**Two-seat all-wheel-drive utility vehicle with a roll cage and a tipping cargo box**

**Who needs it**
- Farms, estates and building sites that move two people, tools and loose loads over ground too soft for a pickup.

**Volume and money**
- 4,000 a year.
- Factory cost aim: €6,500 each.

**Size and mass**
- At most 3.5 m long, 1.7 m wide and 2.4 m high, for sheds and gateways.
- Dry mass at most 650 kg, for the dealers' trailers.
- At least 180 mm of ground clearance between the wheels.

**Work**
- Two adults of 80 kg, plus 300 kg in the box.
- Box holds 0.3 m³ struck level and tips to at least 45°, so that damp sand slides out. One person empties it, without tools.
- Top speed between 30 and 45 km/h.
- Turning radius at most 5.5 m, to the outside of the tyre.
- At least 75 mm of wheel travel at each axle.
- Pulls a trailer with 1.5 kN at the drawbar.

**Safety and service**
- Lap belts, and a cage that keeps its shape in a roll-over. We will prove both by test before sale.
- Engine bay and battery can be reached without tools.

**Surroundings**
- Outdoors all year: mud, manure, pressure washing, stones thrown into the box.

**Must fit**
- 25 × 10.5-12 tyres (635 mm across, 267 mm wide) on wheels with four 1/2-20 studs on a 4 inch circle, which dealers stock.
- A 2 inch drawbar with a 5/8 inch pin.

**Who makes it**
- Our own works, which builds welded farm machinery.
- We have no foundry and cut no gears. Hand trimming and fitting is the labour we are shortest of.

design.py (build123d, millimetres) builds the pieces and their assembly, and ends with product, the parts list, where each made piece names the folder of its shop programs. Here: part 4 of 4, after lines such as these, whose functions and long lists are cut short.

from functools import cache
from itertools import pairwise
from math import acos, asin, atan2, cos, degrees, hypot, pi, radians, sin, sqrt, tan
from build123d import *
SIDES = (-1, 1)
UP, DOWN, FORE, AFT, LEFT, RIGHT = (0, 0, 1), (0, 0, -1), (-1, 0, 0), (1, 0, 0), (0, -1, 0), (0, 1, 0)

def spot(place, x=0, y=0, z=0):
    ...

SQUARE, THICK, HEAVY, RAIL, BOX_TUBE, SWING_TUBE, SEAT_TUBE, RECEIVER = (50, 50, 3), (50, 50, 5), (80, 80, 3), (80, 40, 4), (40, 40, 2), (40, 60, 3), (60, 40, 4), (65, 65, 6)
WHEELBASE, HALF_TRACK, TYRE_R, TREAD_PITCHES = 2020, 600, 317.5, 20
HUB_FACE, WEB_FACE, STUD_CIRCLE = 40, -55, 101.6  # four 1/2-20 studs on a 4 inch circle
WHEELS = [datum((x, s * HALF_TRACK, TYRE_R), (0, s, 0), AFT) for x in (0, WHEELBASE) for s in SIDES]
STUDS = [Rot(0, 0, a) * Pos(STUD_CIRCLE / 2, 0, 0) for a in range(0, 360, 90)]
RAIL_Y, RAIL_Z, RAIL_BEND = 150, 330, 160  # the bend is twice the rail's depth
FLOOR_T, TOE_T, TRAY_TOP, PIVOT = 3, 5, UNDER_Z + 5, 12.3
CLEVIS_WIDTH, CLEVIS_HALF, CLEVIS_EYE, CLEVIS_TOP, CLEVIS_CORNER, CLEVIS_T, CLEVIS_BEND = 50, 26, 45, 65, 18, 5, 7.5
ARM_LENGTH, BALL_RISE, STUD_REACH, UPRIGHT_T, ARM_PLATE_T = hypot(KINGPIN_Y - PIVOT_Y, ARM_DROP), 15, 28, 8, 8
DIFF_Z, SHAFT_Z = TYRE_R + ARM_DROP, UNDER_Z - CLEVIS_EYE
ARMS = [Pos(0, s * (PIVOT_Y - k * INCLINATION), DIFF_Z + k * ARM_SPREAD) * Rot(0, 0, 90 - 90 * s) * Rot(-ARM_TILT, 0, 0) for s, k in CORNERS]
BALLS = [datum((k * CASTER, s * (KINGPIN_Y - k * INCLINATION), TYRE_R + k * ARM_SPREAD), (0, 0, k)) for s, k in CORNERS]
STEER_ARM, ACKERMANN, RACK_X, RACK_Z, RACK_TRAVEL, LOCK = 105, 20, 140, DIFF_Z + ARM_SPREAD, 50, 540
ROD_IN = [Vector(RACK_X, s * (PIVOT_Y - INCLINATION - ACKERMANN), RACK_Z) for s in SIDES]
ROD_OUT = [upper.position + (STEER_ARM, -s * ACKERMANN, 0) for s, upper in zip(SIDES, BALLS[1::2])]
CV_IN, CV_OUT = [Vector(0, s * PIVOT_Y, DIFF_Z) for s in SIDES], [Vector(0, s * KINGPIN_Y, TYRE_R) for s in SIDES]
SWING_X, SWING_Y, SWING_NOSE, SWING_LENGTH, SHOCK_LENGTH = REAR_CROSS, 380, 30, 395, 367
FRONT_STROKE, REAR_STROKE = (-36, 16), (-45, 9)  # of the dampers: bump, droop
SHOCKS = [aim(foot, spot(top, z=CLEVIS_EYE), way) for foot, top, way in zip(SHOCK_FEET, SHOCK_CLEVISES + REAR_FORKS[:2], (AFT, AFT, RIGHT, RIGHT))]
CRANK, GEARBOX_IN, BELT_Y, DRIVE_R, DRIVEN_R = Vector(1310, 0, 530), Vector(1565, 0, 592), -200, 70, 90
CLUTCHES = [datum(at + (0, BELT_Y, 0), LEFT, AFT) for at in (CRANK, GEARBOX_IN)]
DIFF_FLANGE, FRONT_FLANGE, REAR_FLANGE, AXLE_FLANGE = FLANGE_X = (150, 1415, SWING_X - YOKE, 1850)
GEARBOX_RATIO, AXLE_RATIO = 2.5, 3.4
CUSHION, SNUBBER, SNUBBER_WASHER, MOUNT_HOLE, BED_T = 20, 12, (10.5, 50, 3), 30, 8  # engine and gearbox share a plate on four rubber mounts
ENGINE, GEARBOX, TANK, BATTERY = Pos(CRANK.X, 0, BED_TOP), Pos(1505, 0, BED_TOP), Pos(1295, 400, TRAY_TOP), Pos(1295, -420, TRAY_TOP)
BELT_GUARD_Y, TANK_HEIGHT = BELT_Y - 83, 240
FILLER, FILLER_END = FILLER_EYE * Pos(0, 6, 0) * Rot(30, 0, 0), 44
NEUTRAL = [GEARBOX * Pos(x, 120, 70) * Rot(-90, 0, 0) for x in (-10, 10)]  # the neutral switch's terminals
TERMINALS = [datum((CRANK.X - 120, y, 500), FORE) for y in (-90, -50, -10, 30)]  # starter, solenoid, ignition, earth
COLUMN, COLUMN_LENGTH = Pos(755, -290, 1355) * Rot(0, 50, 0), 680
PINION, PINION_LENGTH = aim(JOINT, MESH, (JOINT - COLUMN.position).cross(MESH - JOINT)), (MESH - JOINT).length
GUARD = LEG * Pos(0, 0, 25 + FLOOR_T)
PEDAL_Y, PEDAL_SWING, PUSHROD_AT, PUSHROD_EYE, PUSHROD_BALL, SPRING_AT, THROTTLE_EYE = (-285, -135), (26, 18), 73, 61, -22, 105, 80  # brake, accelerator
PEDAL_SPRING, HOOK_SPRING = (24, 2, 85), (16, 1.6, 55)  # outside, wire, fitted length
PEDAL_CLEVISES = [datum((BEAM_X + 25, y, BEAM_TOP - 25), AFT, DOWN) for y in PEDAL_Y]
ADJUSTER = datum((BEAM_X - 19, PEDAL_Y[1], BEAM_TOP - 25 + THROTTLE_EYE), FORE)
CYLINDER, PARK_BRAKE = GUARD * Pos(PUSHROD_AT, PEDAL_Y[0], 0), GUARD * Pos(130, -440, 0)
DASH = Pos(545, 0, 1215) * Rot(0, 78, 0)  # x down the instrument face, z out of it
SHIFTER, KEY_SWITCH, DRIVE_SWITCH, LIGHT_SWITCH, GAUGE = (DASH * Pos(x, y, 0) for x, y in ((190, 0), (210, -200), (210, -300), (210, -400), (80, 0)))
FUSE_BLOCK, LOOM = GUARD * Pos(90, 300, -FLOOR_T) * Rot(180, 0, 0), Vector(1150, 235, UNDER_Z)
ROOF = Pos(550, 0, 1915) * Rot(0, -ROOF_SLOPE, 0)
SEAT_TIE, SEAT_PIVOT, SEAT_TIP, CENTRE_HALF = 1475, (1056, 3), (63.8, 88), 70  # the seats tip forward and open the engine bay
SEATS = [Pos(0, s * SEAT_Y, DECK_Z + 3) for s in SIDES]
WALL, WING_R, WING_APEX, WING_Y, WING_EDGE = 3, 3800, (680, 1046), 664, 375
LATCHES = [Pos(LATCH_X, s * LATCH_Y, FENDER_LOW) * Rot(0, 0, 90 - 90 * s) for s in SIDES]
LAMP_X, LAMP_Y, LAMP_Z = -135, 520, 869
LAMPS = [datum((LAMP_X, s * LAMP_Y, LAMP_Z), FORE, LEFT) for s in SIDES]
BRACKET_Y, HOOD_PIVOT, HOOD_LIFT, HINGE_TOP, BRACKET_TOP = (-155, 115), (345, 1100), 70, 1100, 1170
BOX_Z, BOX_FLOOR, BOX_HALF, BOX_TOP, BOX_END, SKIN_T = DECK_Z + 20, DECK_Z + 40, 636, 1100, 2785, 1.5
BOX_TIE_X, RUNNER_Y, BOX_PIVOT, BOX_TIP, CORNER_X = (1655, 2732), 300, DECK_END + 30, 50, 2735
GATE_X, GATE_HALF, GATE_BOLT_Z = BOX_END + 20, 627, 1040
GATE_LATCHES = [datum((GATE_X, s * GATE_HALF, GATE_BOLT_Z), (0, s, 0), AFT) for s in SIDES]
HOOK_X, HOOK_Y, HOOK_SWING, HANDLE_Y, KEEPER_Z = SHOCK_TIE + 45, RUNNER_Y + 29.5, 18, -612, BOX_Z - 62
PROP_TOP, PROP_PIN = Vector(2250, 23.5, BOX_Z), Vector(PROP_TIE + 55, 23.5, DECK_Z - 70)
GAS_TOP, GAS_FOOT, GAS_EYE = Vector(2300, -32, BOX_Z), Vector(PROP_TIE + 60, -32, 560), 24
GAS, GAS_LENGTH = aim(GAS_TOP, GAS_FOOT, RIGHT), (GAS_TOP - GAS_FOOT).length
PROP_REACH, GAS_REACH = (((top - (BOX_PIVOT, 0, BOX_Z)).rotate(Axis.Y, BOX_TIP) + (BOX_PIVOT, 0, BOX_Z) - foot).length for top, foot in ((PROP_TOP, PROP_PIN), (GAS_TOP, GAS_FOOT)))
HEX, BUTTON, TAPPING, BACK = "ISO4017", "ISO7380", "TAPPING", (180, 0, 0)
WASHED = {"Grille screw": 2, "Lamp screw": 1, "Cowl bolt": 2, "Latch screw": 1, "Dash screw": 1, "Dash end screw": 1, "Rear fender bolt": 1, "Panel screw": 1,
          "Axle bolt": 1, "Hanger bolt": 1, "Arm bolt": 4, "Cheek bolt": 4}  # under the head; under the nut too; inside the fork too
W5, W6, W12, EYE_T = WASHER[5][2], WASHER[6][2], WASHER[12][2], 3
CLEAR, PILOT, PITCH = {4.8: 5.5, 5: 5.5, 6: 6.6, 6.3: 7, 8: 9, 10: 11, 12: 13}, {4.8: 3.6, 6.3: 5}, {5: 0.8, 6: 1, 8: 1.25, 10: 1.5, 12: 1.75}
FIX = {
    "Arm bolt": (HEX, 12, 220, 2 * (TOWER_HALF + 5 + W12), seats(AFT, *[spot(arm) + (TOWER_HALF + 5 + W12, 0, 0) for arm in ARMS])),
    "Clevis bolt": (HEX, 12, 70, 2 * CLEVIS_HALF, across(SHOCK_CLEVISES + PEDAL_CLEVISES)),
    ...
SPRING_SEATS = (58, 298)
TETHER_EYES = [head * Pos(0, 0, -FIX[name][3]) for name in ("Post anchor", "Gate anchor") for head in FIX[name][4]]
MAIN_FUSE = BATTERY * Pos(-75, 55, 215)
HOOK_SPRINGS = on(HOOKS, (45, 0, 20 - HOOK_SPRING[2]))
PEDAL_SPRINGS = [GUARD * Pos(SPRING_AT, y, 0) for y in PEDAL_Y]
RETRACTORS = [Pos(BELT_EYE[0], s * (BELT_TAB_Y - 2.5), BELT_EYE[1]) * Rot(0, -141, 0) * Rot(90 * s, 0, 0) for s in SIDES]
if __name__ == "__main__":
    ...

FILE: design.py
    def c(name, first=1, last=None):
        return [f"{name}-{k}" for k in range(first, (last or first) + 1)]

    def nth(k, *names):
        return [f"{name}-{k}" for name in names]

    def share(name, k, each):
        return c(name, each * (k - 1) + 1, each * k)

    def fixed(name, first=1, last=None):
        """Screws first to last of a set, with their nuts."""
        last = last or len(FIX[name][4])
        return c(name, first, last) + (c(name + " nut", first, last) if FIX[name][3] else [])

    def made(material, finish, *names):
        return {name: {"folder": name.lower().replace(" ", "_"), "material": material, "finish": finish} for name in names}

    def unit(sold_as, material, finish, grams):
        return {name: {"bought": sold_as, "material": material, "finish": finish, "grams": g} for name, g in grams.items()}

    def thread(male, d, pitch, start, end, at=Location()):
        return {"male": male, "d": d, "pitch": pitch, "from": spot(at, z=start), "to": spot(at, z=end)}

    BLACK, GREEN, DARK, STEEL = "black paint", "#2f5d3a plastic", "#2a2a2c plastic", "steel"
    FRONT_DAMPER, REAR_DAMPER = (f"coil-over damper with bump rubber, 367 mm between eyes, {rating}" for rating in ("56 N/mm, set to 1.5 kN", "196 N/mm, set to 2 kN"))
    SILENCER_UNIT = "silencer with spark arrester, 32 mm flanged pipe and silicone hanger bush"
    WASHERS = {5: ("large washer ISO 7093 M5", 2), 6: ("large washer ISO 7093 M6", 3), 6.3: ("body washer 6.5 x 25 x 1.5", 5), 12: ("hardened washer 13 x 32 x 3", 16)}
    pieces = {
        **made("aluminium 6061-T6", "aluminium", "Main rail", "Sill", "Cross member", "Dash leg", "Dash beam", "Top rail", "Nose tie", "Fender bearer", "Deck hoop", "Deck tie", "Deck stringer", "Deck post", "Deck brace", "Column post"),
        **made("aluminium 5052-H32", "aluminium", "Tower", "Tower gusset", "Rack plate", "Clevis", "Cheek", "Keeper", "Hinge plate", "Engine tray", "Toe plate", "Dash plate", "Cowl bracket", "Skid plate", "Nose tab", "Floorboard", "Seat pan", "Hood hinge",
               "Centre pan", "Belt guard", "Gas bracket", "Fender stay", "Fender tab", "Dash stay"),
        **made("structural steel S355", BLACK, "Arm tube", "Arm sleeve", "Arm plate", "Shock lug", "Left upright", "Right upright", "Swing arm", "Hitch plate", "Hitch tube", "Pivot boss", "Swing boss", "Engine plate", "Latch rod", "Hook", "Prop", "Prop rod"),
        **made("structural steel S355", BLACK, "Cage side", "Spigot", "Front foot", "Rear foot", "Cage post", "Hip rail", "Belt tube", "Belt tab", "Buckle plate", "Seat tie", "Roof tube", "Middle tube", "Grab handle", "Saddle"),
        **made("mild steel S235", BLACK, "Pedal arm", "Accelerator arm", "Pedal pad", "Deck cover"),
        **made("mild steel S235", "#4a4d50 paint", "Runner", "Box tie", "Rod tab", "Head hoop", "Headboard", "Corner angle", "Box floor", "Left side", "Right side", "Left corner post", "Right corner post", "Gusset", "Tailgate", "Gate end"),
        **made("spring steel", "zinc steel", "Pedal spring", "Hook spring"),
        **made("PP", GREEN, "Hood", "Upper cowl", "Left cowl", "Right cowl", "Fascia"),
        **made("PP", DARK, "Grille", "Dash", "Left front fender", "Right front fender", "Kick panel", "Left panel", "Right panel", "Left rear fender", "Right rear fender"),
        **unit("wheel 12 x 7.5, 4 on 4 inch, with tyre 25 x 10.5-12", "rubber NR", "black rubber", {"Tyre": 10000}),
        **unit("wheel 12 x 7.5, 4 on 4 inch, with tyre 25 x 10.5-12", STEEL, "#b8bcc0 paint", {"Rim": 4500}),
        **unit("lug nut 1/2-20", STEEL, "zinc steel", {"Lug nut": 25}),
        **unit("hub and bearing unit with 210 mm brake disc", STEEL, STEEL, {"Hub bearing": 1400, "Front hub": 3000}),
        **unit("hydraulic disc brake caliper with pads and parking lever, port M10x1", "aluminium", BLACK, {"Caliper": 1200}),
        **unit("press-in ball joint, 28 mm ball, collar stud M16", STEEL, STEEL, {"Ball joint housing": 150, "Ball joint stud": 190}),
        "Circlip": {"bought": "circlip DIN 471 34 x 1.5", "material": "spring steel", "finish": "blackened steel", "grams": 4, "flexible": True},
        **unit("flanged bush 18 x 25 x 34", "PA6", DARK, {"Arm bush": 10}),
        **unit("hardened pivot sleeve 12.2 x 18 x 169", STEEL, "zinc steel", {"Arm pivot": 180}),
        **unit("sintered bronze bush 16 x 20 x 40", "sintered bronze", "bronze", {"Pivot bush": 30}),
        **unit("urethane bush 16 x 34 x 42", "TPU", "black rubber", {"Swing bush": 35}),
        **unit("hardened pivot sleeve 12.2 x 16 x 42", STEEL, "zinc steel", {"Pivot sleeve": 28}),
        **unit("steel spacer 12.2 x 20 x 6", STEEL, STEEL, {"Spacer": 9}),
        **unit("steel spacer 10.5 x 18 x 76", STEEL, "zinc steel", {"Rail sleeve": 100}),
        **unit("steel spacer 10.5 x 18 x 45", STEEL, "zinc steel", {"Foot sleeve": 60}),
        **unit("steel spacer 13 x 22 x 57", STEEL, "zinc steel", {"Axle sleeve": 110}),
        **unit(FRONT_DAMPER, STEEL, BLACK, {"Front damper body": 1200, "Front damper rod": 500, "Front coil": 1900}),
        **unit(FRONT_DAMPER, "TPU", "black rubber", {"Front bump rubber": 50}),
        **unit(REAR_DAMPER, STEEL, BLACK, {"Rear damper body": 1200, "Rear damper rod": 500, "Rear coil": 2800}),
        **unit(REAR_DAMPER, "TPU", "black rubber", {"Rear bump rubber": 50}),
        **unit("front differential 3.4:1 with overrunning roller clutch, armed by a 12 V coil", "aluminium", "aluminium", {"Differential": 9000, "Differential pinion": 800, "Differential output": 400}),
        **unit("half shaft with two constant-velocity joints and boots", STEEL, BLACK, {"Joint cage": 60, "Inner joint": 1200, "Half shaft": 1300, "Outer joint": 1100}),
        **unit("propeller shaft with two universal joints and slip spline, 1265 mm", STEEL, BLACK, {"Front yoke": 600, "Front shaft": 3000, "Front slip yoke": 400}),
        **unit("propeller shaft with two universal joints and slip spline, 288 mm", STEEL, BLACK, {"Rear yoke": 600, "Rear shaft": 700, "Rear slip yoke": 400}),
        **unit("rigid drive axle 3.4:1 with differential, hubs and discs", STEEL, BLACK, {"Rear axle": 30000, "Axle pinion": 900, "Rear hub": 4500}),
        **unit("V-twin petrol engine 614 cm3, 15 kW, fan-cooled, with flat air cleaner, fuel pump, 12 V starter and charger", "aluminium", "aluminium", {"Engine": 40000, "Crankshaft": 1100}),
        **unit(SILENCER_UNIT, "stainless steel 304", STEEL, {"Silencer": 3000}),
        **unit(SILENCER_UNIT, "silicone", "black rubber", {"Hanger bush": 25}),
        **unit("centre-bonded rubber mount 50 x 20, M10", "rubber NR", "black rubber", {"Isolator": 70}),
        **unit("rebound rubber 48 x 12", "rubber NR", "black rubber", {"Snubber": 25}),
        **unit("snubbing washer 10.5 x 50 x 3", STEEL, "zinc steel", {"Snubber washer": 45}),
        **unit("variator drive clutch, 1 inch keyed bore", "aluminium", "aluminium", {"Drive clutch": 4500}),
        **unit("variator driven clutch, 1 inch keyed bore", "aluminium", "aluminium", {"Driven clutch": 4000}),
        **unit("variator belt 21 x 10", "rubber CR", "black rubber", {"Belt": 350}),
        **unit("forward-neutral-reverse gearbox 2.5:1 with two outputs and neutral switch", "aluminium", "aluminium", {"Gearbox": 16000, "Gearbox input": 1100, "Gearbox output": 1400}),
        **unit("fuel tank 16 l with filler neck and M8 inserts", "HDPE", DARK, {"Fuel tank": 3000}),
        **unit("vented fuel cap 48 x 3", "HDPE", DARK, {"Fuel cap": 45}),
        **unit("angled filler neck grommet 48 x 80 x 3", "rubber NBR", "black rubber", {"Filler grommet": 35}),
        **unit("starter battery 12 V 45 Ah in its carrier", "PP", DARK, {"Battery": 13000}),
        **unit("clamp-on battery terminal with fuse 12 V 40 A", "brass C260", "brass", {"Main fuse": 90}),
        **unit("grommet 42 x 50 x 5", "rubber EPDM", "black rubber", {"Grommet": 8}),
        **unit("steering rack with bellows and tie rods, 100 mm in 3 turns", STEEL, BLACK, {"Rack housing": 1200, "Rack": 1000, "Pinion": 200, "Tie rod": 500, "Rod end ball": 70}),
        **unit("steering column with shroud, 50 degree constant-velocity joint and lower shaft", STEEL, DARK, {"Column": 1800, "Column shaft": 1700, "Column joint": 60, "Lower shaft": 900}),
        **unit("steering wheel 380 mm with hexagon hub", "PP", DARK, {"Steering wheel": 1400}),
        **unit("tandem brake master cylinder 3/4 inch with reservoir, return spring and forked pushrod, 30 mm stroke", "aluminium", "aluminium", {"Master cylinder": 600, "Piston": 30, "Pushrod": 70}),
        **unit("parking brake pedal with ratchet, pushed again to release", STEEL, BLACK, {"Parking brake base": 400, "Parking brake pedal": 300}),
        **unit("cable shifter with three detents", STEEL, BLACK, {"Shifter base": 400, "Shifter lever": 200}),
        **unit("fuse block 12 V, 10 A and 25 A", "PA6", DARK, {"Fuse block": 250}),
        **unit("snap-in key switch 12 V 25 A", "PA6", DARK, {"Key switch": 60}),
        **unit("snap-in light switch 12 V 10 A", "PA6", DARK, {"Light switch": 20}),
        **unit("snap-in switch for all-wheel drive 12 V 10 A", "PA6", DARK, {"Drive switch": 20}),
        **unit("snap-in hour meter 52 mm 12 V", "PA6", DARK, {"Hour meter": 90}),
        **unit("rectangular headlamp 12 V 35 W", "PC", "white plastic", {"Headlamp": 350}),
        **unit("rubber draw latch with T handle on a steel base", STEEL, BLACK, {"Latch base": 90}),
        **unit("rubber draw latch with T handle on a steel base", "rubber EPDM", "black rubber", {"Latch strap": 50}),  # drawn as it sits, stretched by 8 mm
        **unit("bucket seat, vinyl on foam, steel pan", STEEL, "#77797c plastic", {"Seat": 8000}),
        **unit("tip-up seat bracket with detents", STEEL, BLACK, {"Seat hinge": 300, "Seat bracket": 1500}),
        **unit("gas spring 10/22, 800 N, 180 mm stroke, damped", STEEL, BLACK, {"Gas spring": 250, "Gas rod": 170}),
        **unit("lap belt buckle on a stalk", STEEL, DARK, {"Buckle": 300}),
        **unit("lap belt retractor with tongue", STEEL, DARK, {"Retractor": 600}),
        **unit("spring bolt 10 mm", STEEL, "zinc steel", {"Gate latch": 150, "Gate plunger": 90}),
        **unit("swaged eye 6.4 of a 4 mm wire tether", STEEL, "zinc steel", {"Tether eye": 3}),
        **{name + " washer": {"bought": WASHERS[FIX[name][1]][0], "material": STEEL, "finish": "zinc steel", "grams": WASHERS[FIX[name][1]][1]} for name in WASHED},
        **unit("thrust washer 8.4 x 24 x 0.5", "phosphor bronze", "bronze", {"Friction washer": 2}),
        **unit("disc spring DIN 2093 20 x 8.2 x 1, 1.55 high", "spring steel", "blackened steel", {"Disc spring": 2}),
        **unit("cable adjuster M6", "brass C360", "brass", {"Adjuster": 7}),
        "Adjuster nut": {"bought": "ISO7040 M6"},
        "Ball joint nut": {"bought": "ISO7040 M16"},
        "Hub nut": {"bought": "ISO7040 M20"},
        **{name: {"bought": f"{kind} {'M' * (kind != TAPPING)}{d}x{length}"} for name, (kind, d, length, _, _) in FIX.items()},
        **{name + " nut": {"bought": f"ISO7040 M{d}"} for name, (_, d, _, grip, _) in FIX.items() if grip},
    }
    pieces["Lug nut"]["threads"] = [thread(False, 12.7, 1.27, 0, 14)]
    pieces["Front hub"]["threads"] = pieces["Rear hub"]["threads"] = [thread(True, 12.7, 1.27, HUB_FACE, HUB_FACE + 20, stud) for stud in STUDS]
    pieces["Ball joint stud"]["threads"] = [thread(True, 16, 2, STUD_REACH + 4, STUD_REACH + 30)]
    pieces["Fuel cap"]["threads"] = [thread(False, 48, 3, -18, 0)]
    pieces["Adjuster"]["threads"] = [thread(True, 6, 1, -14, 0)]
    pieces["Outer joint"]["threads"] = [thread(True, 20, 2.5, 20, 53)]

    # Tapped holes of bought units: screw, which of them, the unit's place, the thickness under the head
    for name, (screw, which, place, under) in {
        "Hub bearing": ("Hub bolt", slice(4), WHEELS[0], UPRIGHT_T), "Caliper": ("Caliper bolt", slice(2), WHEELS[0], UPRIGHT_T), "Rear axle": ("Hitch bolt", slice(2), Location(), 8),
        "Rack housing": ("Rack bolt", slice(2), Location(), 6), "Column": ("Column bolt", slice(2), COLUMN, THICK[2]), "Column shaft": ("Wheel bolt", slice(1), COLUMN, 11),
        "Engine": ("Engine bolt", slice(4), ENGINE, BED_T), "Gearbox": ("Gearbox bolt", slice(4), GEARBOX, BED_T), "Master cylinder": ("Cylinder bolt", slice(2), CYLINDER, FLOOR_T + TOE_T),
        "Differential pinion": ("Flange bolt", slice(4), Location(), 8), "Gearbox output": ("Flange bolt", slice(4, 12), Location(), 8), "Axle pinion": ("Flange bolt", slice(12, 16), Location(), 8),
        "Headlamp": ("Lamp screw", slice(2), LAMPS[0], WALL + W5), "Latch base": ("Latch screw", slice(2), LATCHES[0], WALL + W5), "Seat": ("Seat bolt", slice(4), SEATS[0], 6),
        "Retractor": ("Retractor bolt", slice(1), RETRACTORS[0], 5), "Gate latch": ("Gate latch screw", slice(2), GATE_LATCHES[0], SKIN_T),
        **dict.fromkeys(("Fuel tank", "Battery"), ("Tray bolt", slice(2), TANK, 5)),
        **dict.fromkeys(("Crankshaft", "Gearbox input"), ("Clutch bolt", slice(1), CLUTCHES[0], 13)),
        "Parking brake base": ("Parking brake screw", slice(2), PARK_BRAKE, FLOOR_T + TOE_T), "Shifter base": ("Shifter screw", slice(2), SHIFTER, WALL + 3), "Fuse block": ("Fuse block screw", slice(2), FUSE_BLOCK, FLOOR_T),
    }.items():
        _, d, length, _, heads = FIX[screw]
        pieces[name]["threads"] = [thread(False, d, PITCH[d], -under, -length - 2, place.inverse() * head) for head in heads[which]]
    pieces["Engine"]["threads"] += [thread(False, 8, PITCH[8], -8, -22, ENGINE.inverse() * head) for head in FIX["Exhaust bolt"][4]]
    pieces["Fuel tank"]["threads"].append(thread(True, 48, 3, FILLER_END - 22, FILLER_END, TANK.inverse() * FILLER))

    def hinge(name, on, at, axis, span=None, **more):
        return {"name": name, "type": "hinge", "on": on, "moves": name, "at": at, "axis": axis, **({"range": span} if span else {}), **more}

    def slide(name, on, at, axis, span, **more):
        return hinge(name, on, at, axis, span, type="slide", **more)

    def socket(name, on, at, axis, span):
        return hinge(name, on, at, axis, span, type="ball")

    def z_of(place):
        return Plane(place).z_dir

    def swing_range(pivot, k, stroke):
        """The angles of an arm at which damper k is fully out and fully in."""
        a, b = (SHOCKS[k].position - pivot).length, (spot(SHOCKS[k], z=SHOCK_LENGTH) - pivot).length
        rest, home, out = (degrees(acos((a * a + b * b - (SHOCK_LENGTH + by) ** 2) / (2 * a * b))) for by in (0, *stroke))
        return [round(rest - out, 2), round(rest - home, 2)]

    def spring(copy, a, b, place, start, end):
        return {"copy": copy, "from": [a, spot(place, z=start)], "to": [b, spot(place, z=end)]}

    bodies = {
        "frame": [],
        "steering": [*nth(1, "Steering wheel", "Column shaft"), *fixed("Wheel bolt")],
        "column joint": c("Column joint"),
        "pinion": [*nth(1, "Lower shaft", "Pinion"), *fixed("Pinch bolt")],
        "rack": c("Rack"),
        "engine": nth(1, "Crankshaft", "Drive clutch", "Clutch bolt"),
        "gearbox": [*nth(1, "Gearbox input", "Driven clutch"), "Clutch bolt-2"],
        "front shaft": [*nth(1, "Gearbox output", "Front shaft", "Front slip yoke", "Differential pinion", "Rear yoke"), *c("Front yoke", 1, 2), *fixed("Flange bolt", 1, 12)],  # joints and splines only give when the engine or frame moves
        "rear shaft": [*nth(1, "Rear shaft", "Rear slip yoke", "Axle pinion"), "Rear yoke-2", *fixed("Flange bolt", 13, 16)],
        "axle": [*nth(1, "Rear axle", "Hitch plate", "Hitch tube"), *c("Swing arm", 1, 2), *c("Swing boss", 1, 2), *c("Swing bush", 1, 2), *c("Axle sleeve", 1, 4), *c("Axle bolt washer", 1, 4),
                 *c("Shock lug", 3, 4), *c("Caliper", 3, 4), *fixed("Lug bolt", 3, 4), *fixed("Caliper bolt", 5, 8), *fixed("Axle bolt"), *fixed("Hitch bolt")],
        "brake pedal": nth(1, "Pedal arm", "Pedal pad", "Pivot boss", "Pivot bush"),
        "accelerator": c("Accelerator arm") + nth(2, "Pedal pad", "Pivot boss", "Pivot bush"),
        "pushrod": c("Pushrod") + fixed("Pushrod bolt"),
        "piston": c("Piston"),
        "parking brake": c("Parking brake pedal"),
        "shifter": c("Shifter lever"),
        "hood": [*c("Hood"), *c("Hood hinge", 1, 2), *fixed("Hood screw")],
        "box": [*nth(1, "Head hoop", "Headboard", "Box floor", "Left side", "Right side", "Left corner post", "Right corner post"), *c("Runner", 1, 3), *c("Box tie", 1, 2), *c("Corner angle", 1, 2), *c("Pivot boss", 3, 4), *c("Pivot bush", 3, 4), *c("Spacer", 1, 2), *c("Gusset", 1, 2),
                *c("Rod tab"), *c("Tether eye", 1, 2), *fixed("Post anchor"), *fixed("Side screw"), *fixed("Corner screw"), *fixed("Headboard screw"), *fixed("Gate bolt"), *fixed("Gas spring bolt")],
        "box latch": [*c("Latch rod"), *c("Hook", 1, 2), *c("Spacer", 3, 4)],
        "prop": [*nth(1, "Prop", "Prop rod"), "Spacer-5"],
        "gas spring": c("Gas spring"),
        "gas rod": c("Gas rod"),
        "tailgate": [*c("Tailgate"), *c("Gate end", 1, 2), *c("Gate latch", 1, 2), *fixed("Gate latch screw"), *c("Tether eye", 3, 4), *fixed("Gate anchor")],
    }
    REAR_RANGE, FRONT_RANGE = swing_range(Vector(SWING_X, SWING_Y, SHAFT_Z), 3, REAR_STROKE), swing_range(ARMS[3].position, 1, FRONT_STROKE)
    PEDALS, PEDAL_ARMS, GATE_BOLT = ("brake pedal", "accelerator"), nth(1, "Pedal arm", "Accelerator arm"), 19
    joints = [
        hinge("steering", "frame", COLUMN.position, z_of(COLUMN), [-LOCK, LOCK], holds_by="hand"),
        hinge("column joint", "steering", PINION.position, Plane(PINION).x_dir),
        hinge("pinion", "frame", PINION.position, -z_of(PINION)),
        slide("rack", "frame", (RACK_X, 0, RACK_Z), RIGHT, [-RACK_TRAVEL, RACK_TRAVEL]),
        hinge("engine", "frame", CLUTCHES[0].position, LEFT),
        hinge("gearbox", "frame", CLUTCHES[1].position, LEFT),
        hinge("front shaft", "frame", (FRONT_FLANGE + 50, 0, SHAFT_Z), AFT),
        hinge("axle", "frame", (SWING_X, 0, SHAFT_Z), LEFT, REAR_RANGE),
        hinge("rear shaft", "axle", (AXLE_FLANGE + 50, 0, SHAFT_Z), AFT),
        *[hinge(name, "frame", spot(place, z=CLEVIS_EYE), RIGHT, [0, swing]) for name, place, swing in zip(PEDALS, PEDAL_CLEVISES, PEDAL_SWING)],
        hinge("pushrod", "brake pedal", spot(CYLINDER, z=PUSHROD_EYE), RIGHT),
        slide("piston", "frame", spot(CYLINDER, z=-30), -z_of(CYLINDER), [0, 30]),
        hinge("parking brake", "frame", spot(PARK_BRAKE, z=32), RIGHT, [0, 40], holds_by=nth(1, "Parking brake base", "Parking brake pedal")),
        hinge("shifter", "frame", spot(SHIFTER, z=32), LEFT, [-25, 25], holds_by=nth(1, "Shifter base", "Shifter lever")),
        hinge("hood", "frame", (HOOD_PIVOT[0], 0, HOOD_PIVOT[1]), RIGHT, [0, HOOD_LIFT], after={"left latch": 9, "right latch": 9}, holds_by=nth(1, "Friction washer", "Hood hinge")),
        hinge("box", "frame", (BOX_PIVOT, 0, BOX_Z), RIGHT, [0, BOX_TIP], after={"box latch": HOOK_SWING}, holds_by="hand"),  # when it is up, the prop's notch holds it
        hinge("box latch", "box", (HOOK_X, 0, BOX_Z), LEFT, [0, HOOK_SWING]),
        hinge("prop", "box", PROP_TOP, RIGHT, [-66, 10]),  # the lock nuts of prop, gas spring and tailgate are set with 0.5 mm of play
        hinge("gas spring", "box", GAS_TOP, RIGHT),  # it carries two thirds of the empty box
        slide("gas rod", "gas spring", spot(GAS, z=50), z_of(GAS), [0, round(GAS_REACH - GAS_LENGTH + 1)]),
        hinge("tailgate", "box", (GATE_X, 0, BOX_Z), RIGHT, [0, 90], after={"left bolt": GATE_BOLT, "right bolt": GATE_BOLT}, holds_by="hand"),
    ]
    loops = [
        {"between": ["prop", "frame"], "type": "slot", "at": PROP_PIN, "axis": RIGHT, "along": (PROP_PIN - PROP_TOP).normalized()},  # the slot ends in a notch
        {"between": ["column joint", "pinion"], "at": spot(PINION, y=10), "axis": Plane(PINION).y_dir},
        {"between": ["pushrod", "piston"], "type": "ball", "at": spot(CYLINDER, z=PUSHROD_BALL), "axis": RIGHT},
        {"between": ["gas rod", "frame"], "at": GAS_FOOT, "axis": RIGHT},
    ]
    # Throttle, shifter and brakes work on the insides of bought units through their cables and hoses, and have no couple
    couples = [
        {"follows": "rack", "drive": "pinion", "ratio": RACK_TRAVEL / LOCK, "between": nth(1, "Rack", "Pinion")},
        {"follows": "gearbox", "drive": "engine", "between": nth(1, "Driven clutch", "Drive clutch"), "belt": "Belt-1"},  # the variator stands in top; it slips at idle and starts off at 3:1
        {"follows": "front shaft", "drive": "gearbox", "ratio": 1 / GEARBOX_RATIO, "between": nth(1, "Gearbox output", "Gearbox input")},
        {"follows": "rear shaft", "drive": "front shaft", "ratio": 1, "between": nth(1, "Rear shaft", "Rear yoke")},
    ]
    springs = [spring(f"Pedal spring-{k}", "frame", name, PEDAL_SPRINGS[k - 1], 0, PEDAL_SPRING[2]) for k, name in enumerate(PEDALS, 1)]
    springs += [spring(f"Hook spring-{k}", "box latch", "box", place, 0, HOOK_SPRING[2]) for k, place in enumerate(HOOK_SPRINGS, 1)]
    stops = [
        *[{"joint": "rack", "at": at, "between": nth(1, "Rack", "Rack housing")} for at in (-RACK_TRAVEL, RACK_TRAVEL)],
        *[{"joint": "axle", "at": at, "between": nth(1, "Rear damper rod", "Rear damper body")} for at in REAR_RANGE],
        *[{"joint": PEDALS[k], "at": at, "between": [PEDAL_ARMS[k], stop]} for k in (0, 1) for at, stop in ((0, f"Clevis-{3 + k}"), (PEDAL_SWING[k], "Floorboard-1"))],
        *[{"joint": "box latch", "at": at, "between": nth(1, "Hook", stop)} for at, stop in ((0, "Box tie"), (HOOK_SWING, "Box floor"))],
        {"joint": "box", "at": 0, "between": ["Box tie-1", "Deck tie-1"]},
        {"joint": "box", "at": BOX_TIP, "between": nth(1, "Prop", "Prop pin")},
        {"joint": "tailgate", "at": 90, "between": nth(1, "Gate end", "Box floor")},  # the two tethers come taut first and carry the open gate
    ]
    for k, s, side in ((1, -1, "left"), (2, 1, "right")):
        lower, upper, upright, wheel, rear, tie = (f"{side} {part}" for part in ("lower arm", "upper arm", "upright", "front wheel", "rear wheel", "tie rod"))
        cup, inner, shaft, outer = (f"{side} {part}" for part in ("inner joint", "inner cage", "half shaft", "outer cage"))
        trunnion = (CV_OUT[k - 1] - CV_IN[k - 1]).cross(Vector(AFT)).normalized()
        for name, j in ((lower, 2 * k - 1), (upper, 2 * k)):
            bodies[name] = nth(j, "Arm tube", "Arm sleeve", "Arm plate", "Ball joint housing", "Circlip") + share("Arm bush", j, 2)
        bodies[upper] += c("Shock lug", k) + fixed("Lug bolt", k, k)
        bodies[upright] = [*c(upright.capitalize()), *nth(k, "Hub bearing", "Caliper", "Rod end ball"), *share("Ball joint stud", k, 2), *share("Ball joint nut", k, 2), *share("Hub bolt", k, 4), *share("Caliper bolt", k, 2), *fixed("Rod end bolt", k, k)]
        bodies[wheel] = nth(k, "Tyre", "Rim", "Front hub", "Hub nut", "Outer joint") + share("Lug nut", k, 4)
        bodies[rear] = nth(k + 2, "Tyre", "Rim") + c("Rear hub", k) + share("Lug nut", k + 2, 4)
        bodies[f"{side} seat"] = nth(k, "Seat", "Seat pan", "Seat bracket") + share("Seat bolt", k, 4)
        bodies |= {cup: nth(k, "Inner joint", "Differential output"), inner: c("Joint cage", k), shaft: c("Half shaft", k), outer: c("Joint cage", k + 2), tie: c("Tie rod", k), f"{side} latch": c("Latch strap", k), f"{side} bolt": c("Gate plunger", k)}
        joints += [
            hinge(lower, "frame", ARMS[2 * k - 2].position, (s, 0, 0), FRONT_RANGE),
            hinge(upper, "frame", ARMS[2 * k - 1].position, (s, 0, 0)),
            socket(upright, lower, BALLS[2 * k - 2].position, UP, [-40, 40]),
            socket(tie, "rack", ROD_IN[k - 1], (ROD_OUT[k - 1] - ROD_IN[k - 1]).normalized(), [-20, 20]),
            hinge(cup, "frame", CV_IN[k - 1], LEFT),
            hinge(inner, cup, CV_IN[k - 1], AFT),
            hinge(shaft, inner, CV_IN[k - 1], trunnion),
            hinge(outer, shaft, CV_OUT[k - 1], trunnion),
            hinge(wheel, upright, WHEELS[k - 1].position, LEFT),
            hinge(rear, "axle", WHEELS[k + 1].position, LEFT),
            hinge(f"{side} seat", "frame", spot(SEATS[k - 1], SEAT_PIVOT[0], 0, SEAT_PIVOT[1]), LEFT, [0, SEAT_TIP[k - 1]], holds_by=nth(k, "Seat hinge", "Seat bracket")),
            hinge(f"{side} latch", "frame", spot(LATCHES[k - 1], z=25), (-s, 0, 0), [0, 9], holds_by=[f"Latch strap-{k}", "Hood-1"]),
            slide(f"{side} bolt", "tailgate", GATE_LATCHES[k - 1].position, (0, -s, 0), [0, GATE_BOLT], holds_by=nth(k, "Gate latch", "Gate plunger")),
        ]
        loops += [{"between": [a, b], "type": "ball", "at": at, "axis": UP} for a, b, at in ((upper, upright, BALLS[2 * k - 1].position), (tie, upright, ROD_OUT[k - 1]))]
        loops.append({"between": [outer, wheel], "at": CV_OUT[k - 1], "axis": AFT})
        couples += [  # the differentials' outputs turn alike, as on a straight road
            {"follows": cup, "drive": "front shaft", "ratio": 1 / AXLE_RATIO, "between": [f"Differential output-{k}", "Differential pinion-1"]},
            {"follows": rear, "drive": "rear shaft", "ratio": 1 / AXLE_RATIO, "between": [f"Rear hub-{k}", "Axle pinion-1"]},
        ]
        stops += [{"joint": lower, "at": at, "between": nth(k, "Front damper rod", "Front damper body")} for at in FRONT_RANGE]
        stops += [{"joint": f"{side} seat", "at": 0, "between": [f"Seat pan-{k}", "Seat tie-1"]},
                  {"joint": f"{side} seat", "at": SEAT_TIP[k - 1], "between": [f"Seat-{k}", ("Steering wheel-1", "Dash-1")[k - 1]]}]  # past its balance, it leans there
        for j, end, arm, axis, stroke in ((k, "Front", upper, AFT, FRONT_STROKE), (k + 2, "Rear", "axle", RIGHT, REAR_STROKE)):
            plunger, barrel, place = f"damper rod {j}", f"damper {j}", SHOCKS[j - 1]
            bodies |= {plunger: nth(k, f"{end} damper rod", f"{end} bump rubber"), barrel: c(f"{end} damper body", k)}
            joints += [hinge(plunger, arm, place.position, axis), slide(barrel, plunger, spot(place, z=190), z_of(place), list(stroke))]
            loops.append({"between": [barrel, "frame"], "at": spot(place, z=SHOCK_LENGTH), "axis": axis})
            springs.append(spring(f"{end} coil-{k}", plunger, barrel, place, *SPRING_SEATS))

    def join(kind, these, those):
        """Each of these to each of those."""
        return [[a, b, kind] for a in these for b in those]

    def weld(these, those):
        return join("weld", these, those)

    joins = [
        *weld(c("Cross member", 1, 4), c("Main rail", 1, 2) + c("Sill", 1, 2)),
        *weld(c("Nose tie", 1, 2) + c("Skid plate"), c("Main rail", 1, 2)),
        *weld(c("Engine tray"), c("Sill", 1, 2) + c("Main rail", 1, 2) + c("Cross member", 3, 4)),
        *weld(c("Dash beam"), c("Dash leg", 1, 4) + c("Column post") + c("Cowl bracket", 1, 2) + c("Dash stay", 1, 2) + c("Clevis", 3, 4)),
        *weld(c("Toe plate"), c("Dash leg", 1, 2)),
        *weld(c("Cross member"), c("Dash leg", 2, 3)),
        *weld(c("Cross member", 3), c("Deck post", 1, 2)),
        *weld(c("Cross member", 4), c("Deck brace", 1, 2) + c("Cheek", 5, 8)),
        *weld(c("Deck hoop"), c("Deck post", 1, 6) + c("Deck tie", 1, 3) + c("Fender stay", 1, 2)),
        *weld(c("Deck tie", 1), c("Deck stringer", 1, 2) + c("Cheek", 1, 4) + c("Keeper", 1, 2) + c("Hinge plate", 6)),
        *weld(c("Deck tie", 2), c("Deck stringer", 1, 2) + c("Deck brace", 1, 2) + c("Hinge plate", 5) + c("Gas bracket")),
        *weld(c("Deck tie", 3), c("Hinge plate", 1, 4)),
        *weld(c("Rack plate"), c("Tower", 1, 2)),
        *weld(c("Hitch plate"), c("Hitch tube")),
        *weld(c("Belt tube"), c("Cage post", 1, 2) + c("Belt tab", 1, 2) + c("Buckle plate")),
        *weld(c("Seat tie"), c("Rear foot", 1, 2) + nth(1, "Buckle plate", "Deck cover")),
        *weld(c("Roof tube", 1, 2), nth(1, "Middle tube", "Grab handle")),
        *weld(c("Runner", 1, 3), c("Box tie", 1, 2) + c("Box floor")),
        *weld(c("Head hoop"), nth(1, "Box tie", "Headboard")),
        *weld(c("Box tie"), c("Rod tab")),
        *weld(c("Tailgate"), c("Gate end", 1, 2)),
        *weld(c("Latch rod"), c("Hook", 1, 2)),
        *weld(c("Prop rod"), ["Prop-1", "Spacer-5"]),
        *weld(c("Box floor"), c("Gusset", 1, 2) + c("Box tie", 2)),
        *join("clamp", c("Lower shaft"), c("Pinion")),
        *join("clamp", c("Main fuse"), c("Battery")),
        *join("snap", c("Dash"), nth(1, "Key switch", "Drive switch", "Light switch", "Hour meter")),
    ]
    for k, side in ((1, "Left"), (2, "Right")):
        joins += [
            *weld(c("Main rail", k), nth(k, "Top rail", "Tower", "Tower gusset", "Nose tab")),
            *weld(c("Top rail", k), nth(k, "Tower", "Fender bearer") + c("Dash leg", k + 1)),
            *weld(c("Sill", k), c("Dash leg", 3 * k - 2) + c("Deck post", k + 2) + c("Deck post", k + 4)),
            *weld(c("Tower", k), nth(k, "Tower gusset", "Clevis")),
            *weld(c("Deck stringer", k), c("Deck brace", k)),
            *weld(c("Arm plate", 2 * k), c("Shock lug", k)),
            *weld(c("Swing arm", k), c("Shock lug", k + 2) + c("Swing boss", k)),
            [*nth(k, "Swing boss", "Swing bush"), "press"],
            *weld(c("Deck post", k + 4), c("Fender tab", k)),
            *weld(c(f"{side} corner post"), c("Gusset", k)),
            *weld([PEDAL_ARMS[k - 1]], c("Pedal pad", k)),
            *weld(c("Front foot", k), c("Spigot", k)),
            *weld(c("Cage post", k), nth(k, "Rear foot", "Hip rail") + c("Spigot", k + 2)),
            *weld(c("Roof tube", k), c("Saddle", k) + c("Saddle", k + 2)),
            *weld(c(f"{side} side"), c("Corner angle", k) + c(f"{side} corner post")),
            [*nth(k, "Differential output", "Inner joint"), "press"],  # a spline with a snap ring
        ]
    for j, arm in enumerate(PEDAL_ARMS + c("Runner") + c("Runner", 3), 1):
        joins += weld([arm], c("Pivot boss", j)) + join("press", c("Pivot boss", j), c("Pivot bush", j))
    for j in range(1, 5):
        joins += weld(c("Arm tube", j), nth(j, "Arm sleeve", "Arm plate")) + join("press", c("Arm sleeve", j), share("Arm bush", j, 2)) + [[*nth(j, "Arm plate", "Ball joint housing"), "press"]]

    def put(names, way, travel=400):
        return [{"put": names, "from": Vector(way).normalized(), "travel": travel}]

    def each(names, way, travel=400):
        return [step for name in names for step in put([name], way, travel)]

    def via(names, *moves):
        return [{"put": names, "path": moves}]

    def inward(name, travel=400, first=1):
        """A left and a right copy, each from its own side."""
        return put(c(name, first), LEFT, travel) + put(c(name, first + 1), RIGHT, travel)

    def handed(name, travel=400):
        return put(c("Left " + name), LEFT, travel) + put(c("Right " + name), RIGHT, travel)

    def group(name, first, *steps):
        return [{"group": name, "steps": [{"put": first}, *sum(steps, [])]}]

    def fasten(name, first=1, last=None, screw_by=(), nut_by=(), fork_by=()):
        """Screws, then their washers and nuts; where room is short they are brought up by further moves."""
        _, _, length, grip, heads = FIX[name]
        numbers = range(first, (last or len(heads)) + 1)
        steps = [via(c(name, k), z_of(heads[k - 1]) * (length + 1), *screw_by) for k in numbers]
        washer, count, n = name + " washer", WASHED.get(name, 0), len(heads)
        steps = [via(c(washer, k + n * row), *fork_by) for row in range(2, count) for k in numbers] + [via(c(washer, k), z_of(heads[k - 1]) * (length + 1), *screw_by) for k in numbers if count] + steps
        steps += [via(c(washer, k + n), z_of(heads[k - 1]) * (grip - length - 4), *nut_by) for k in numbers if count > 1]
        return sum(steps + [via(c(name + " nut", k), z_of(heads[k - 1]) * (grip - length - 1), *nut_by) for k in numbers if grip], [])

    def front_corner(k, s, side):
        out, steps = Vector(0, s, 0), []
        for j, way in ((2 * k, -1), (2 * k - 1, 1)):
            normal = z_of(ARMS[j - 1])
            steps += group(f"arm {j}", c("Arm tube", j), put(c("Arm sleeve", j), -out), put(c("Arm plate", j), normal), put(c("Shock lug", k), normal) * (way < 0),
                           put(c("Arm bush", 2 * j - 1), (-s, 0, 0)), put(c("Arm bush", 2 * j), (s, 0, 0)), put(c("Arm pivot", j), AFT),
                           via(nth(j, "Ball joint housing", "Ball joint stud"), normal * way * 12.2, Vector(0, 0, 13.1 * way) - normal * way * 12.2, (0, 0, 100 * way)), via(c("Circlip", j), normal * way * -5, (0, 0, -100 * way)))
            steps += via([f"@arm {j}"], (0, 0, 31 * way), out * -300) + put(c("Ball joint nut", j), (0, 0, -way), 30)
        steps += via(nth(k, "Inner joint", "Half shaft", "Outer joint", "Joint cage") + c("Joint cage", k + 2), out * -40, (CV_IN[k - 1] - CV_OUT[k - 1]) * 1.6)
        steps += put(nth(k, "Hub bearing", "Front hub"), out) + fasten("Hub bolt", 4 * k - 3, 4 * k) + put(c("Hub nut", k), out) + put(c("Caliper", k), FORE) + fasten("Caliper bolt", 2 * k - 1, 2 * k)
        return group(f"{side} corner", c(f"{side} upright"), steps) + put([f"@{side} corner"], out, 700)

    def damper(end, k, way):
        return put(nth(k, f"{end} damper body", f"{end} damper rod", f"{end} bump rubber", f"{end} coil"), way)

    def flange_bolts(first, last):
        return [step for k in range(first, last + 1) for step in fasten("Flange bolt", k, k, [(0, 1.5 * FIX["Flange bolt"][4][k - 1].position.Y, 0)])]

    def from_side(name, last=None):
        """Screws that point up, and are brought in under the deck."""
        return [step for k, head in enumerate(FIX[name][4][:last], 1) for step in fasten(name, k, k, [(0, 0, -62), (0, 800 if head.position.Y > 0 else -800, 0)])]

    def bushed(j):
        return put(c("Pivot bush", j - 2) if j > 2 else c("Swing bush", j), LEFT, 60) + put(c("Pivot sleeve", j), LEFT, 60)

    def spigoted(names):
        """Drawn off a flange's centring spigot, then down."""
        return via(names, (3, 0, 0), (0, 0, -400))

    order = [
        {"put": c("Cross member", 3)}, *put(c("Main rail", 1, 2), DOWN), *put(c("Cross member", 1, 2) + c("Cross member", 4), UP), *inward("Sill"), *put(c("Engine tray"), UP),
        *put(c("Nose tie", 1, 2), FORE), *put(c("Skid plate"), (-1, 0, -1)), *put(c("Nose tab", 1, 2), FORE), *put(c("Dash leg", 1, 4), UP), *put(c("Dash beam"), UP), *inward("Top rail"),
        *inward("Tower"), *inward("Tower gusset"), *inward("Fender bearer"), *inward("Clevis"), *put(c("Rack plate"), AFT, 100), *put(c("Clevis", 3, 4) + c("Dash stay", 1, 2), AFT), *put(c("Column post") + c("Cowl bracket", 1, 2), UP),
        *put(c("Deck post", 1, 6), UP), *put(c("Deck hoop"), UP), *put(c("Deck tie", 1, 3), UP), *put(c("Deck stringer", 1, 2), UP), *inward("Deck brace", 100),
        *put(c("Cheek", 1, 8) + c("Gas bracket"), DOWN, 100), *put(c("Hinge plate", 1, 6) + c("Keeper", 1, 2) + c("Fender tab", 1, 2), AFT, 100), *inward("Fender stay"),
        *put(c("Toe plate"), -z_of(GUARD), 100),
        *via(nth(1, "Differential", "Differential pinion") + c("Differential output", 1, 2), (0, 0, 10), (200, 0, 0), (0, 0, 80), (0, -800, 0)), *put(c("Rail sleeve", 1, 4), DOWN, 100), *fasten("Differential bolt", nut_by=[(0, 0, 20), (160, 0, 0)]),
        *front_corner(1, -1, "Left"), *front_corner(2, 1, "Right"), *fasten("Arm bolt", 1, 2, fork_by=[(0, -80, 0)]), *fasten("Arm bolt", 3, 4, fork_by=[(0, 80, 0)]),
        *damper("Front", 1, (0, -1, 0.6)), *damper("Front", 2, (0, 1, 0.6)),
        *put(nth(1, "Rack housing", "Rack", "Pinion") + c("Tie rod", 1, 2) + c("Rod end ball", 1, 2), AFT, 100), *fasten("Rack bolt"), *fasten("Rod end bolt"),
        *via(c("Fuel tank"), (0, -125, 0), (0, 0, 600)), *put(c("Grommet"), UP, 600), *put(c("Isolator", 1, 4), UP, 600), *put(c("Engine plate"), UP, 600),
        *put(c("Snubber", 1, 4), DOWN), *put(c("Snubber washer", 1, 4), DOWN), *fasten("Mount bolt"),
        *spigoted(c("Front yoke", 1, 2) + nth(1, "Front shaft", "Front slip yoke")), *flange_bolts(1, 4),
        *via(nth(1, "Gearbox", "Gearbox input", "Gearbox output"), (3, 0, 0), (0, 0, 600)), *fasten("Gearbox bolt"), *flange_bolts(5, 8),
        *via(nth(1, "Engine", "Crankshaft"), (30, 0, 0), (0, 0, 600)), *fasten("Engine bolt"),
        *via(nth(1, "Silencer", "Hanger bush"), (250, 0, 0), (0, 0, -900)), *fasten("Exhaust bolt"), *fasten("Hanger bolt"),
        *via(c("Driven clutch"), (0, -96, 0), (-200, 0, 0), (0, 0, 500)), *via(c("Drive clutch"), (0, -120, 0), (0, 0, 500)), *fasten("Clutch bolt"),
        {"put": c("Belt"), "in_place": "wound"},  # an endless belt, rolled over the spread sheaves
        *via(c("Belt guard"), (-75, 0, 72), (0, 0, 500)), *fasten("Guard bolt"), *via(c("Battery"), (50, 0, 0), (0, 0, 600)), *put(c("Main fuse"), UP, 600), *fasten("Tray bolt"),
        *spigoted(c("Rear yoke", 1, 2) + nth(1, "Rear shaft", "Rear slip yoke")), *flange_bolts(9, 12),
        *group("axle", nth(1, "Rear axle", "Axle pinion") + c("Rear hub", 1, 2), put(c("Caliper", 3, 4), FORE), fasten("Caliper bolt", 5, 8),
               *[group(f"swing arm {k}", c("Swing arm", k), put(c("Shock lug", k + 2), UP), put(c("Swing boss", k), LEFT), bushed(k)) + put([f"@swing arm {k}"], UP) for k in (1, 2)],
               put(c("Axle sleeve", 1, 4), UP), fasten("Axle bolt"),
               group("hitch", c("Hitch plate"), put(c("Hitch tube"), AFT)), put(["@hitch"], AFT), fasten("Hitch bolt")),
        *spigoted(["@axle"]), *flange_bolts(13, 16), *damper("Rear", 1, AFT), *damper("Rear", 2, AFT), *fasten("Clevis bolt", 1, 2), *fasten("Cheek bolt", screw_by=[(0, -10, 0), (-300, 0, 0)], nut_by=[(-300, 0, 0)], fork_by=[(-80, 0, 0)]), *fasten("Lug bolt"),
        *put(c("Floorboard"), LEFT, 1300), *fasten("Floor screw"), *via(nth(1, "Master cylinder", "Piston", "Pushrod"), z_of(GUARD) * -100, (0, -120, 0)), *fasten("Cylinder bolt"),
        *put(nth(1, "Parking brake base", "Parking brake pedal"), z_of(GUARD)), *put(c("Fuse block"), -z_of(GUARD), 80), *fasten("Parking brake screw"), *fasten("Fuse block screw"),
        *[step for k in (1, 2) for step in group(f"pedal {k}", [PEDAL_ARMS[k - 1]], put(c("Pedal pad", k), AFT), put(c("Pivot boss", k), LEFT), bushed(k + 2))],
        *put(c("Adjuster"), FORE, 20), *put(c("Adjuster nut"), AFT, 20), *fasten("Spring screw"), *put(c("Pedal spring", 1, 2), z_of(GUARD), 100), *[step for k in (1, 2) for step in via([f"@pedal {k}"], z_of(GUARD) * 100, (200, 0, 0)) + fasten("Clevis bolt", k + 2, k + 2, [(250, 0, 0)])], *fasten("Pushrod bolt", nut_by=[(300, 0, 0)]),
        *put(nth(1, "Column", "Column shaft", "Column joint", "Lower shaft"), -z_of(PINION), 60), *fasten("Column bolt", screw_by=[(0, 46, 0), (0, 0, 200)]), *fasten("Pinch bolt"),
        *[step for k in (1, 2) for step in group(f"front base {k}", c("Front foot", k), put(c("Spigot", k), UP)) + put([f"@front base {k}"], UP)], *each(c("Foot sleeve", 1, 6), DOWN, 50), *fasten("Foot bolt", 1, 6),
        *put(nth(1, "Left front fender", "Right front fender"), UP), *fasten("Fender screw"), *put(c("Latch base", 1, 2) + c("Latch strap", 1, 2), UP), *fasten("Latch screw", screw_by=[(0, 0, -90)]),
        *group("nose", c("Fascia"), put(c("Headlamp", 1, 2), FORE), fasten("Lamp screw")), *put(["@nose"], FORE), *fasten("Fascia screw"), *put(c("Grille"), FORE), *fasten("Grille screw", nut_by=[(150, 0, 0)]),
        *put(nth(1, "Left cowl", "Right cowl"), UP), *fasten("Cowl screw"), *fasten("Cowl bolt"),
        *group("hood", c("Hood"), put(c("Hood hinge", 1, 2), DOWN), fasten("Hood screw")), *put(["@hood"], UP), *put(c("Friction washer", 1, 2) + c("Disc spring", 1, 2), UP), *fasten("Hood bolt"), *put(c("Upper cowl"), UP), *fasten("Upper cowl screw"),
        *put(c("Kick panel"), UP), *handed("rear fender"), *from_side("Rear fender screw"), *from_side("Rear fender bolt", 4),
        *[step for k, s in zip((5, 6), SIDES) for step in fasten("Rear fender bolt", k, k, nut_by=[(0, 400 * s, 0)])],
        *group("rear bow", c("Belt tube"), inward("Cage post"), put(c("Rear foot", 1, 2), DOWN), put(c("Seat tie"), DOWN), put(c("Spigot", 3, 4), UP), put(c("Hip rail", 1, 2), FORE),
               put(c("Belt tab", 1, 2) + c("Buckle plate"), FORE), put(c("Deck cover"), AFT), inward("Buckle", 100), fasten("Buckle bolt")),
        *put(["@rear bow"], UP, 700), *each(c("Foot sleeve", 7, 10), DOWN, 50), *fasten("Foot bolt", 7, 10), *put(c("Retractor", 1, 2), UP), *fasten("Retractor bolt"),
        *put(c("Centre pan"), FORE), *[step for k in (1, 2) for step in put(nth(k, "Seat hinge", "Seat bracket"), UP)], *fasten("Pan screw"),
        *via(c("Seat pan", 1, 2), (0, 0, 13), (-500, 0, 0)), *via(c("Seat", 1, 2), (-15, 0, 10), (-85, 0, 0), (0, 0, 700)), *from_side("Seat bolt"),
        *handed("panel"), *fasten("Panel screw"), *put(c("Filler grommet"), z_of(FILLER)), *put(c("Fuel cap"), z_of(FILLER)),
        *group("cage", c("Middle tube"), put(c("Roof tube"), -Plane(ROOF).x_dir), put(c("Roof tube", 2), Plane(ROOF).x_dir), put(c("Grab handle"), RIGHT), put(c("Saddle", 1, 2), LEFT), put(c("Saddle", 3, 4), RIGHT), inward("Cage side"), fasten("Saddle bolt")),
        *put(["@cage"], UP), *[step for k, s in zip((1, 2), SIDES) for step in fasten("Cage bolt", k, k, [(400, 0, 0)], [(0, -70 * s, 0), (500, 0, 0)])], *fasten("Cage bolt", 3, 4),
        *group("dash", c("Dash"), put(nth(1, "Key switch", "Drive switch", "Light switch", "Hour meter", "Shifter base", "Shifter lever"), z_of(DASH)), put(c("Dash plate"), -z_of(DASH)), fasten("Shifter screw")),
        *via(["@dash"], (220, 0, 0), (0, 0, -200), (0, 1400, 0)), *fasten("Dash screw", nut_by=[(0, 0, -350)]), *fasten("Dash end screw", nut_by=[(0, 0, -200)]), *put(c("Steering wheel"), z_of(COLUMN), 100), *fasten("Wheel bolt"),
        *group("box", c("Box tie"), put(c("Runner", 1, 3), AFT), put(c("Box tie", 2), AFT), inward("Pivot boss", 60, 3), put(c("Rod tab"), AFT), put(c("Head hoop"), UP), put(c("Headboard"), AFT),
               put(c("Spacer", 3, 5), DOWN), put(c("Hook", 1, 2) + c("Prop"), DOWN), put(nth(1, "Latch rod", "Prop rod"), LEFT, 1000), put(c("Box floor"), AFT, 1200),
               *[group(f"{side} side", c(f"{side} side"), put(c("Corner angle", k), (0, -s, 0)), put(c(f"{side} corner post"), (0, s, 0))) + put([f"@{side} side"], (0, s, 0)) for k, s, side in ((1, -1, "Left"), (2, 1, "Right"))],
               put(c("Gusset", 1, 2), UP), fasten("Side screw"), fasten("Corner screw"), fasten("Headboard screw", nut_by=[(100, 0, 0), (0, 0, 500)]), bushed(5), bushed(6), inward("Hook spring", 60),
               group("tailgate", c("Tailgate"), inward("Gate end"), put(c("Tether eye", 3, 4), FORE), fasten("Gate anchor")), put(["@tailgate"], AFT), put(c("Spacer", 1, 2), AFT), fasten("Gate bolt"),
               put(nth(1, "Gate latch", "Gate plunger"), RIGHT, 60), put(nth(2, "Gate latch", "Gate plunger"), LEFT, 60), fasten("Gate latch screw"), put(c("Tether eye", 1, 2), UP), fasten("Post anchor")),
        *via(["@box"], (16, 0, 0), (330, 0, 310), (0, 0, 500)), *fasten("Hinge bolt"), *fasten("Prop pin"),
        *via(nth(1, "Gas spring", "Gas rod"), (0, -100, 0), (200, 0, -300)), *fasten("Gas spring bolt", screw_by=[(0, 0, -100)]), *fasten("Gas rod bolt"),
        *[step for j, wheel in enumerate(WHEELS, 1) for step in put(nth(j, "Tyre", "Rim"), z_of(wheel)) + put(share("Lug nut", j, 4), z_of(wheel))],
    ]

    def cable(d, finish, *route):
        """A station is a point on the frame, or [body, point]."""
        stations = [(p[0], Vector(p[1])) if isinstance(p, list) else ("frame", Vector(p)) for p in route]
        points = [stations[0][1], *[p for _, p in stations], stations[-1][1]]
        return {"d": d, "finish": finish, "through": [[body, p, (b - a).normalized()] for (body, p), a, b in zip(stations, points, points[2:])]}

    def loom(lane):
        """From the toe board under the floor to the engine bay."""
        return [Vector(p) + (0, lane, 0) for p in ((245, LOOM.Y, 700), (385, LOOM.Y, 370), (430, LOOM.Y, 345), (1110, LOOM.Y, 345), LOOM, LOOM + (0, 0, 50))]

    def dash_run(lane, y):
        """From behind the dash over the beam to the toe board."""
        return [(480, y, 900 + lane), (470, 200, 900 + lane), (245, LOOM.Y + lane, 880)]

    def behind(place, y):
        return spot(place, 0, y, -40)

    def lamp_run(s, lane):
        return [(120, s * 330, 880 + lane), (60, s * 420, 875 + lane), (-20, s * 530, LAMP_Z + lane), spot(LAMPS[s > 0], 0, -lane, -52)]

    def front_run(s, upright):
        """Behind the tower, then in an arch that has slack for full lock and droop."""
        return [*[(x, s * RAIL_Y, 600) for x in (220, 110, -85)], (-125, s * 200, 605), (-115, s * 340, 650), *[[upright, (x, s * y, z)] for x, y, z in ((-95, 460, 440), (-110, 495, 360), (-115, HALF_TRACK - 47, TYRE_R))]]

    def rear_run(s, lane):
        x = WHEELBASE - 115
        return [(385, lane, 370), (430, lane, 345), (1600, lane, 345), ["axle", (1740, s * 300, 375)], ["axle", (1790, s * 440, 375)], ["axle", (x, s * 480, 345)], ["axle", (x, s * (HALF_TRACK - 47), TYRE_R + lane / 20)]]

    def bay(lane, end):
        """From the loom along the engine's front to a terminal."""
        return [(1122, 160, 440 + lane), (1120, end.Y + 15, 455 + lane), end]

    RED, WIRE, HOSE = "#c0281e plastic", "black plastic", "black rubber"
    PLUS, MINUS, FUSED = spot(BATTERY, -75, 55, 233), spot(BATTERY, 75, 55, 233), spot(MAIN_FUSE, -35, 0, 16)
    STARTER, SOLENOID, IGNITION, EARTH = (spot(terminal, z=12) for terminal in TERMINALS)
    NEUTRAL_IN, NEUTRAL_OUT = (spot(terminal, z=10) for terminal in NEUTRAL)
    FRONT_PORT, REAR_PORT, LANYARD = spot(CYLINDER, 19, 0, -115), spot(CYLINDER, 19, 0, -65), spot(PEDAL_CLEVISES[1], -THROTTLE_EYE, 0, CLEVIS_EYE - 4)
    # Leads, control cables, hoses and tethers; their clips and fittings are left out
    cables = [
        cable(10, RED, PLUS, PLUS + (-20, 35, 20), (1125, -270, 570), (1122, -150, 510), STARTER),
        cable(10, WIRE, MINUS, MINUS + (-30, 0, 40), (1190, -345, 650), (1122, -290, 550), (1122, -150, 480), (1120, 15, 475), EARTH),
        cable(5, RED, FUSED, FUSED + (-30, 0, 10), (1122, -300, 480), (1122, -150, 420), (1122, 160, 420), *loom(14)[::-1], spot(FUSE_BLOCK, 0, 20, 45)),
        cable(3, RED, spot(FUSE_BLOCK, 0, -20, 45), (240, 300, 790), *dash_run(0, -190)[::-1], behind(KEY_SWITCH, 5)),  # 25 A
        cable(3, RED, behind(KEY_SWITCH, 0), *dash_run(4, -195), *loom(8), (1440, 240, 440), NEUTRAL_IN),  # it starts only in neutral
        cable(3, RED, NEUTRAL_OUT, (1450, 225, 470), (1180, 220, 466), *bay(26, SOLENOID)),
        cable(3, RED, behind(KEY_SWITCH, -5), *dash_run(16, -185), *loom(11), *bay(-4, IGNITION)),
        cable(3, RED, spot(FUSE_BLOCK, 0, -40, 45), (238, 280, 790), *dash_run(-8, -390)[::-1], behind(LIGHT_SWITCH, 5)),  # 10 A
        cable(3, RED, behind(KEY_SWITCH, -5), (490, -190, 930), (490, -20, 930), (470, -10, 1110), behind(GAUGE, -10)),
        cable(3, WIRE, behind(GAUGE, 10), (470, 10, 1110), *dash_run(8, 10), *loom(4), *bay(0, EARTH)),
        cable(3, RED, behind(LIGHT_SWITCH, -5), (440, -370, 900), *lamp_run(-1, 4)),
        cable(3, RED, behind(LIGHT_SWITCH, -5), *dash_run(-4, -400), *lamp_run(1, 4)),
        *[cable(3, WIRE, *bay(6 + 2 * s, EARTH)[::-1], *loom(s * 2 - 2)[::-1], (235, LOOM.Y, 870), *lamp_run(s, -4)) for s in SIDES],
        cable(3, RED, behind(KEY_SWITCH, -5), (525, -250, 995), behind(DRIVE_SWITCH, 5)),
        cable(3, RED, behind(DRIVE_SWITCH, -5), *dash_run(12, -295), (150, 60, 860), (0, 20, 760), (0, 20, DIFF_Z + 80)),  # arms the front axle, which drives once the rear wheels slip
        cable(3, WIRE, *bay(12, EARTH)[::-1], *loom(2)[::-1], (235, 225, 860), (150, 40, 850), (0, -20, 760), (0, -20, DIFF_Z + 80)),
        cable(2, STEEL, ["accelerator", LANYARD], ["accelerator", LANYARD + (-2, 8, 0)], ["accelerator", LANYARD + (-18, 8, 0)], spot(ADJUSTER, z=-30), spot(ADJUSTER, z=-14), spot(ADJUSTER, z=4)),  # throttle wire, 25 mm
        cable(5, WIRE, spot(ADJUSTER, z=4), spot(ADJUSTER, z=14), spot(ADJUSTER, z=35), (205, -50, 880), (235, 200, 840), *loom(-9), CRANK + (-40, 235, 170), CRANK + (0, 120, 180)),  # its sheath
        cable(6, WIRE, SHIFTER.position, behind(SHIFTER, 0), *dash_run(-10, 30), *loom(-15), (1440, 240, 520), GEARBOX_IN + (0, 120, -60)),
        *[cable(6, WIRE, PARK_BRAKE.position, behind(PARK_BRAKE, 0), *rear_run(s, s * 8 - 285)) for s in SIDES],
        *[cable(5, HOSE, REAR_PORT, (285, -260, 650), *rear_run(s, s * 8 - 250)) for s in SIDES],  # brake lines
        *[cable(5, HOSE, FRONT_PORT, (245, -275, 630), *front_run(s, name)) for s, name in zip(SIDES, ("left upright", "right upright"))],
        cable(10, HOSE, spot(TANK, -60, -30, TANK_HEIGHT), spot(TANK, -55, -80, 320), CRANK + (-10, 120, 180)),  # fuel
        # The tethers are 385 mm long, and fold when the gate is shut
        *[{"d": 4, "finish": STEEL, "through": [["box", spot(post, z=1.5) + (0, 0, -8), DOWN], ["box", post.position + (10, -12 * s, -32), (0.7, 0, -0.7)], ["tailgate", spot(gate, z=0.5) + (-5, 0, -7), (0.6, 0, 0.8)]]}
          for s, post, gate in zip(SIDES, TETHER_EYES, TETHER_EYES[2:])],
    ]

    product = {
        "name": "All-wheel-drive utility vehicle",
        "yearly": 4000,
        "pieces": pieces, "bodies": bodies, "joins": joins, "joints": joints, "stops": stops, "loops": loops, "couples": couples, "springs": springs, "cables": cables, "order": order,
        "bends": [nth(k, f"{end} bump rubber", f"{end} damper body") for end in ("Front", "Rear") for k in (1, 2)],
        "rolls": {"along": FORE, "wheels": [[name, f"Tyre-{j}"] for j, name in enumerate(("left front wheel", "right front wheel", "left rear wheel", "right rear wheel"), 1)], "driven_by": "left rear wheel"},
        "carries": [{"on": c("Box floor"), "newtons": 3500}, {"on": c("Seat"), "newtons": 900}, {"on": c("Seat", 2), "newtons": 900}],
        "spec": {
            "size": [3155, 1520, 2100], "volts": 12, "watts": 70, "hot": {"Silencer-1": 350, "Engine-1": 150},
            "work": [{"drive": "steering", "by": "hand", "out": "rack", "travel": 2 * RACK_TRAVEL, "newtons": 1500}],
            "loads": [{"on": "Hitch tube-1", "newtons": 1800, "way": AFT}, {"joint": "brake pedal", "newtons": 500}],
        },
        "show": [
            {"light": True, "seconds": 0.4},
            {"move": {"engine": 2500, "accelerator": 15}, "seconds": 1.5},
            {"move": {"steering": 450, "accelerator": 0}, "seconds": 1},
            {"move": {"left bolt": GATE_BOLT, "right bolt": GATE_BOLT, "box latch": HOOK_SWING, "steering": 0}, "seconds": 0.8},
            {"move": {"tailgate": 90}, "seconds": 0.8},
            {"move": {"box": BOX_TIP}, "seconds": 1.5},
        ],
    }
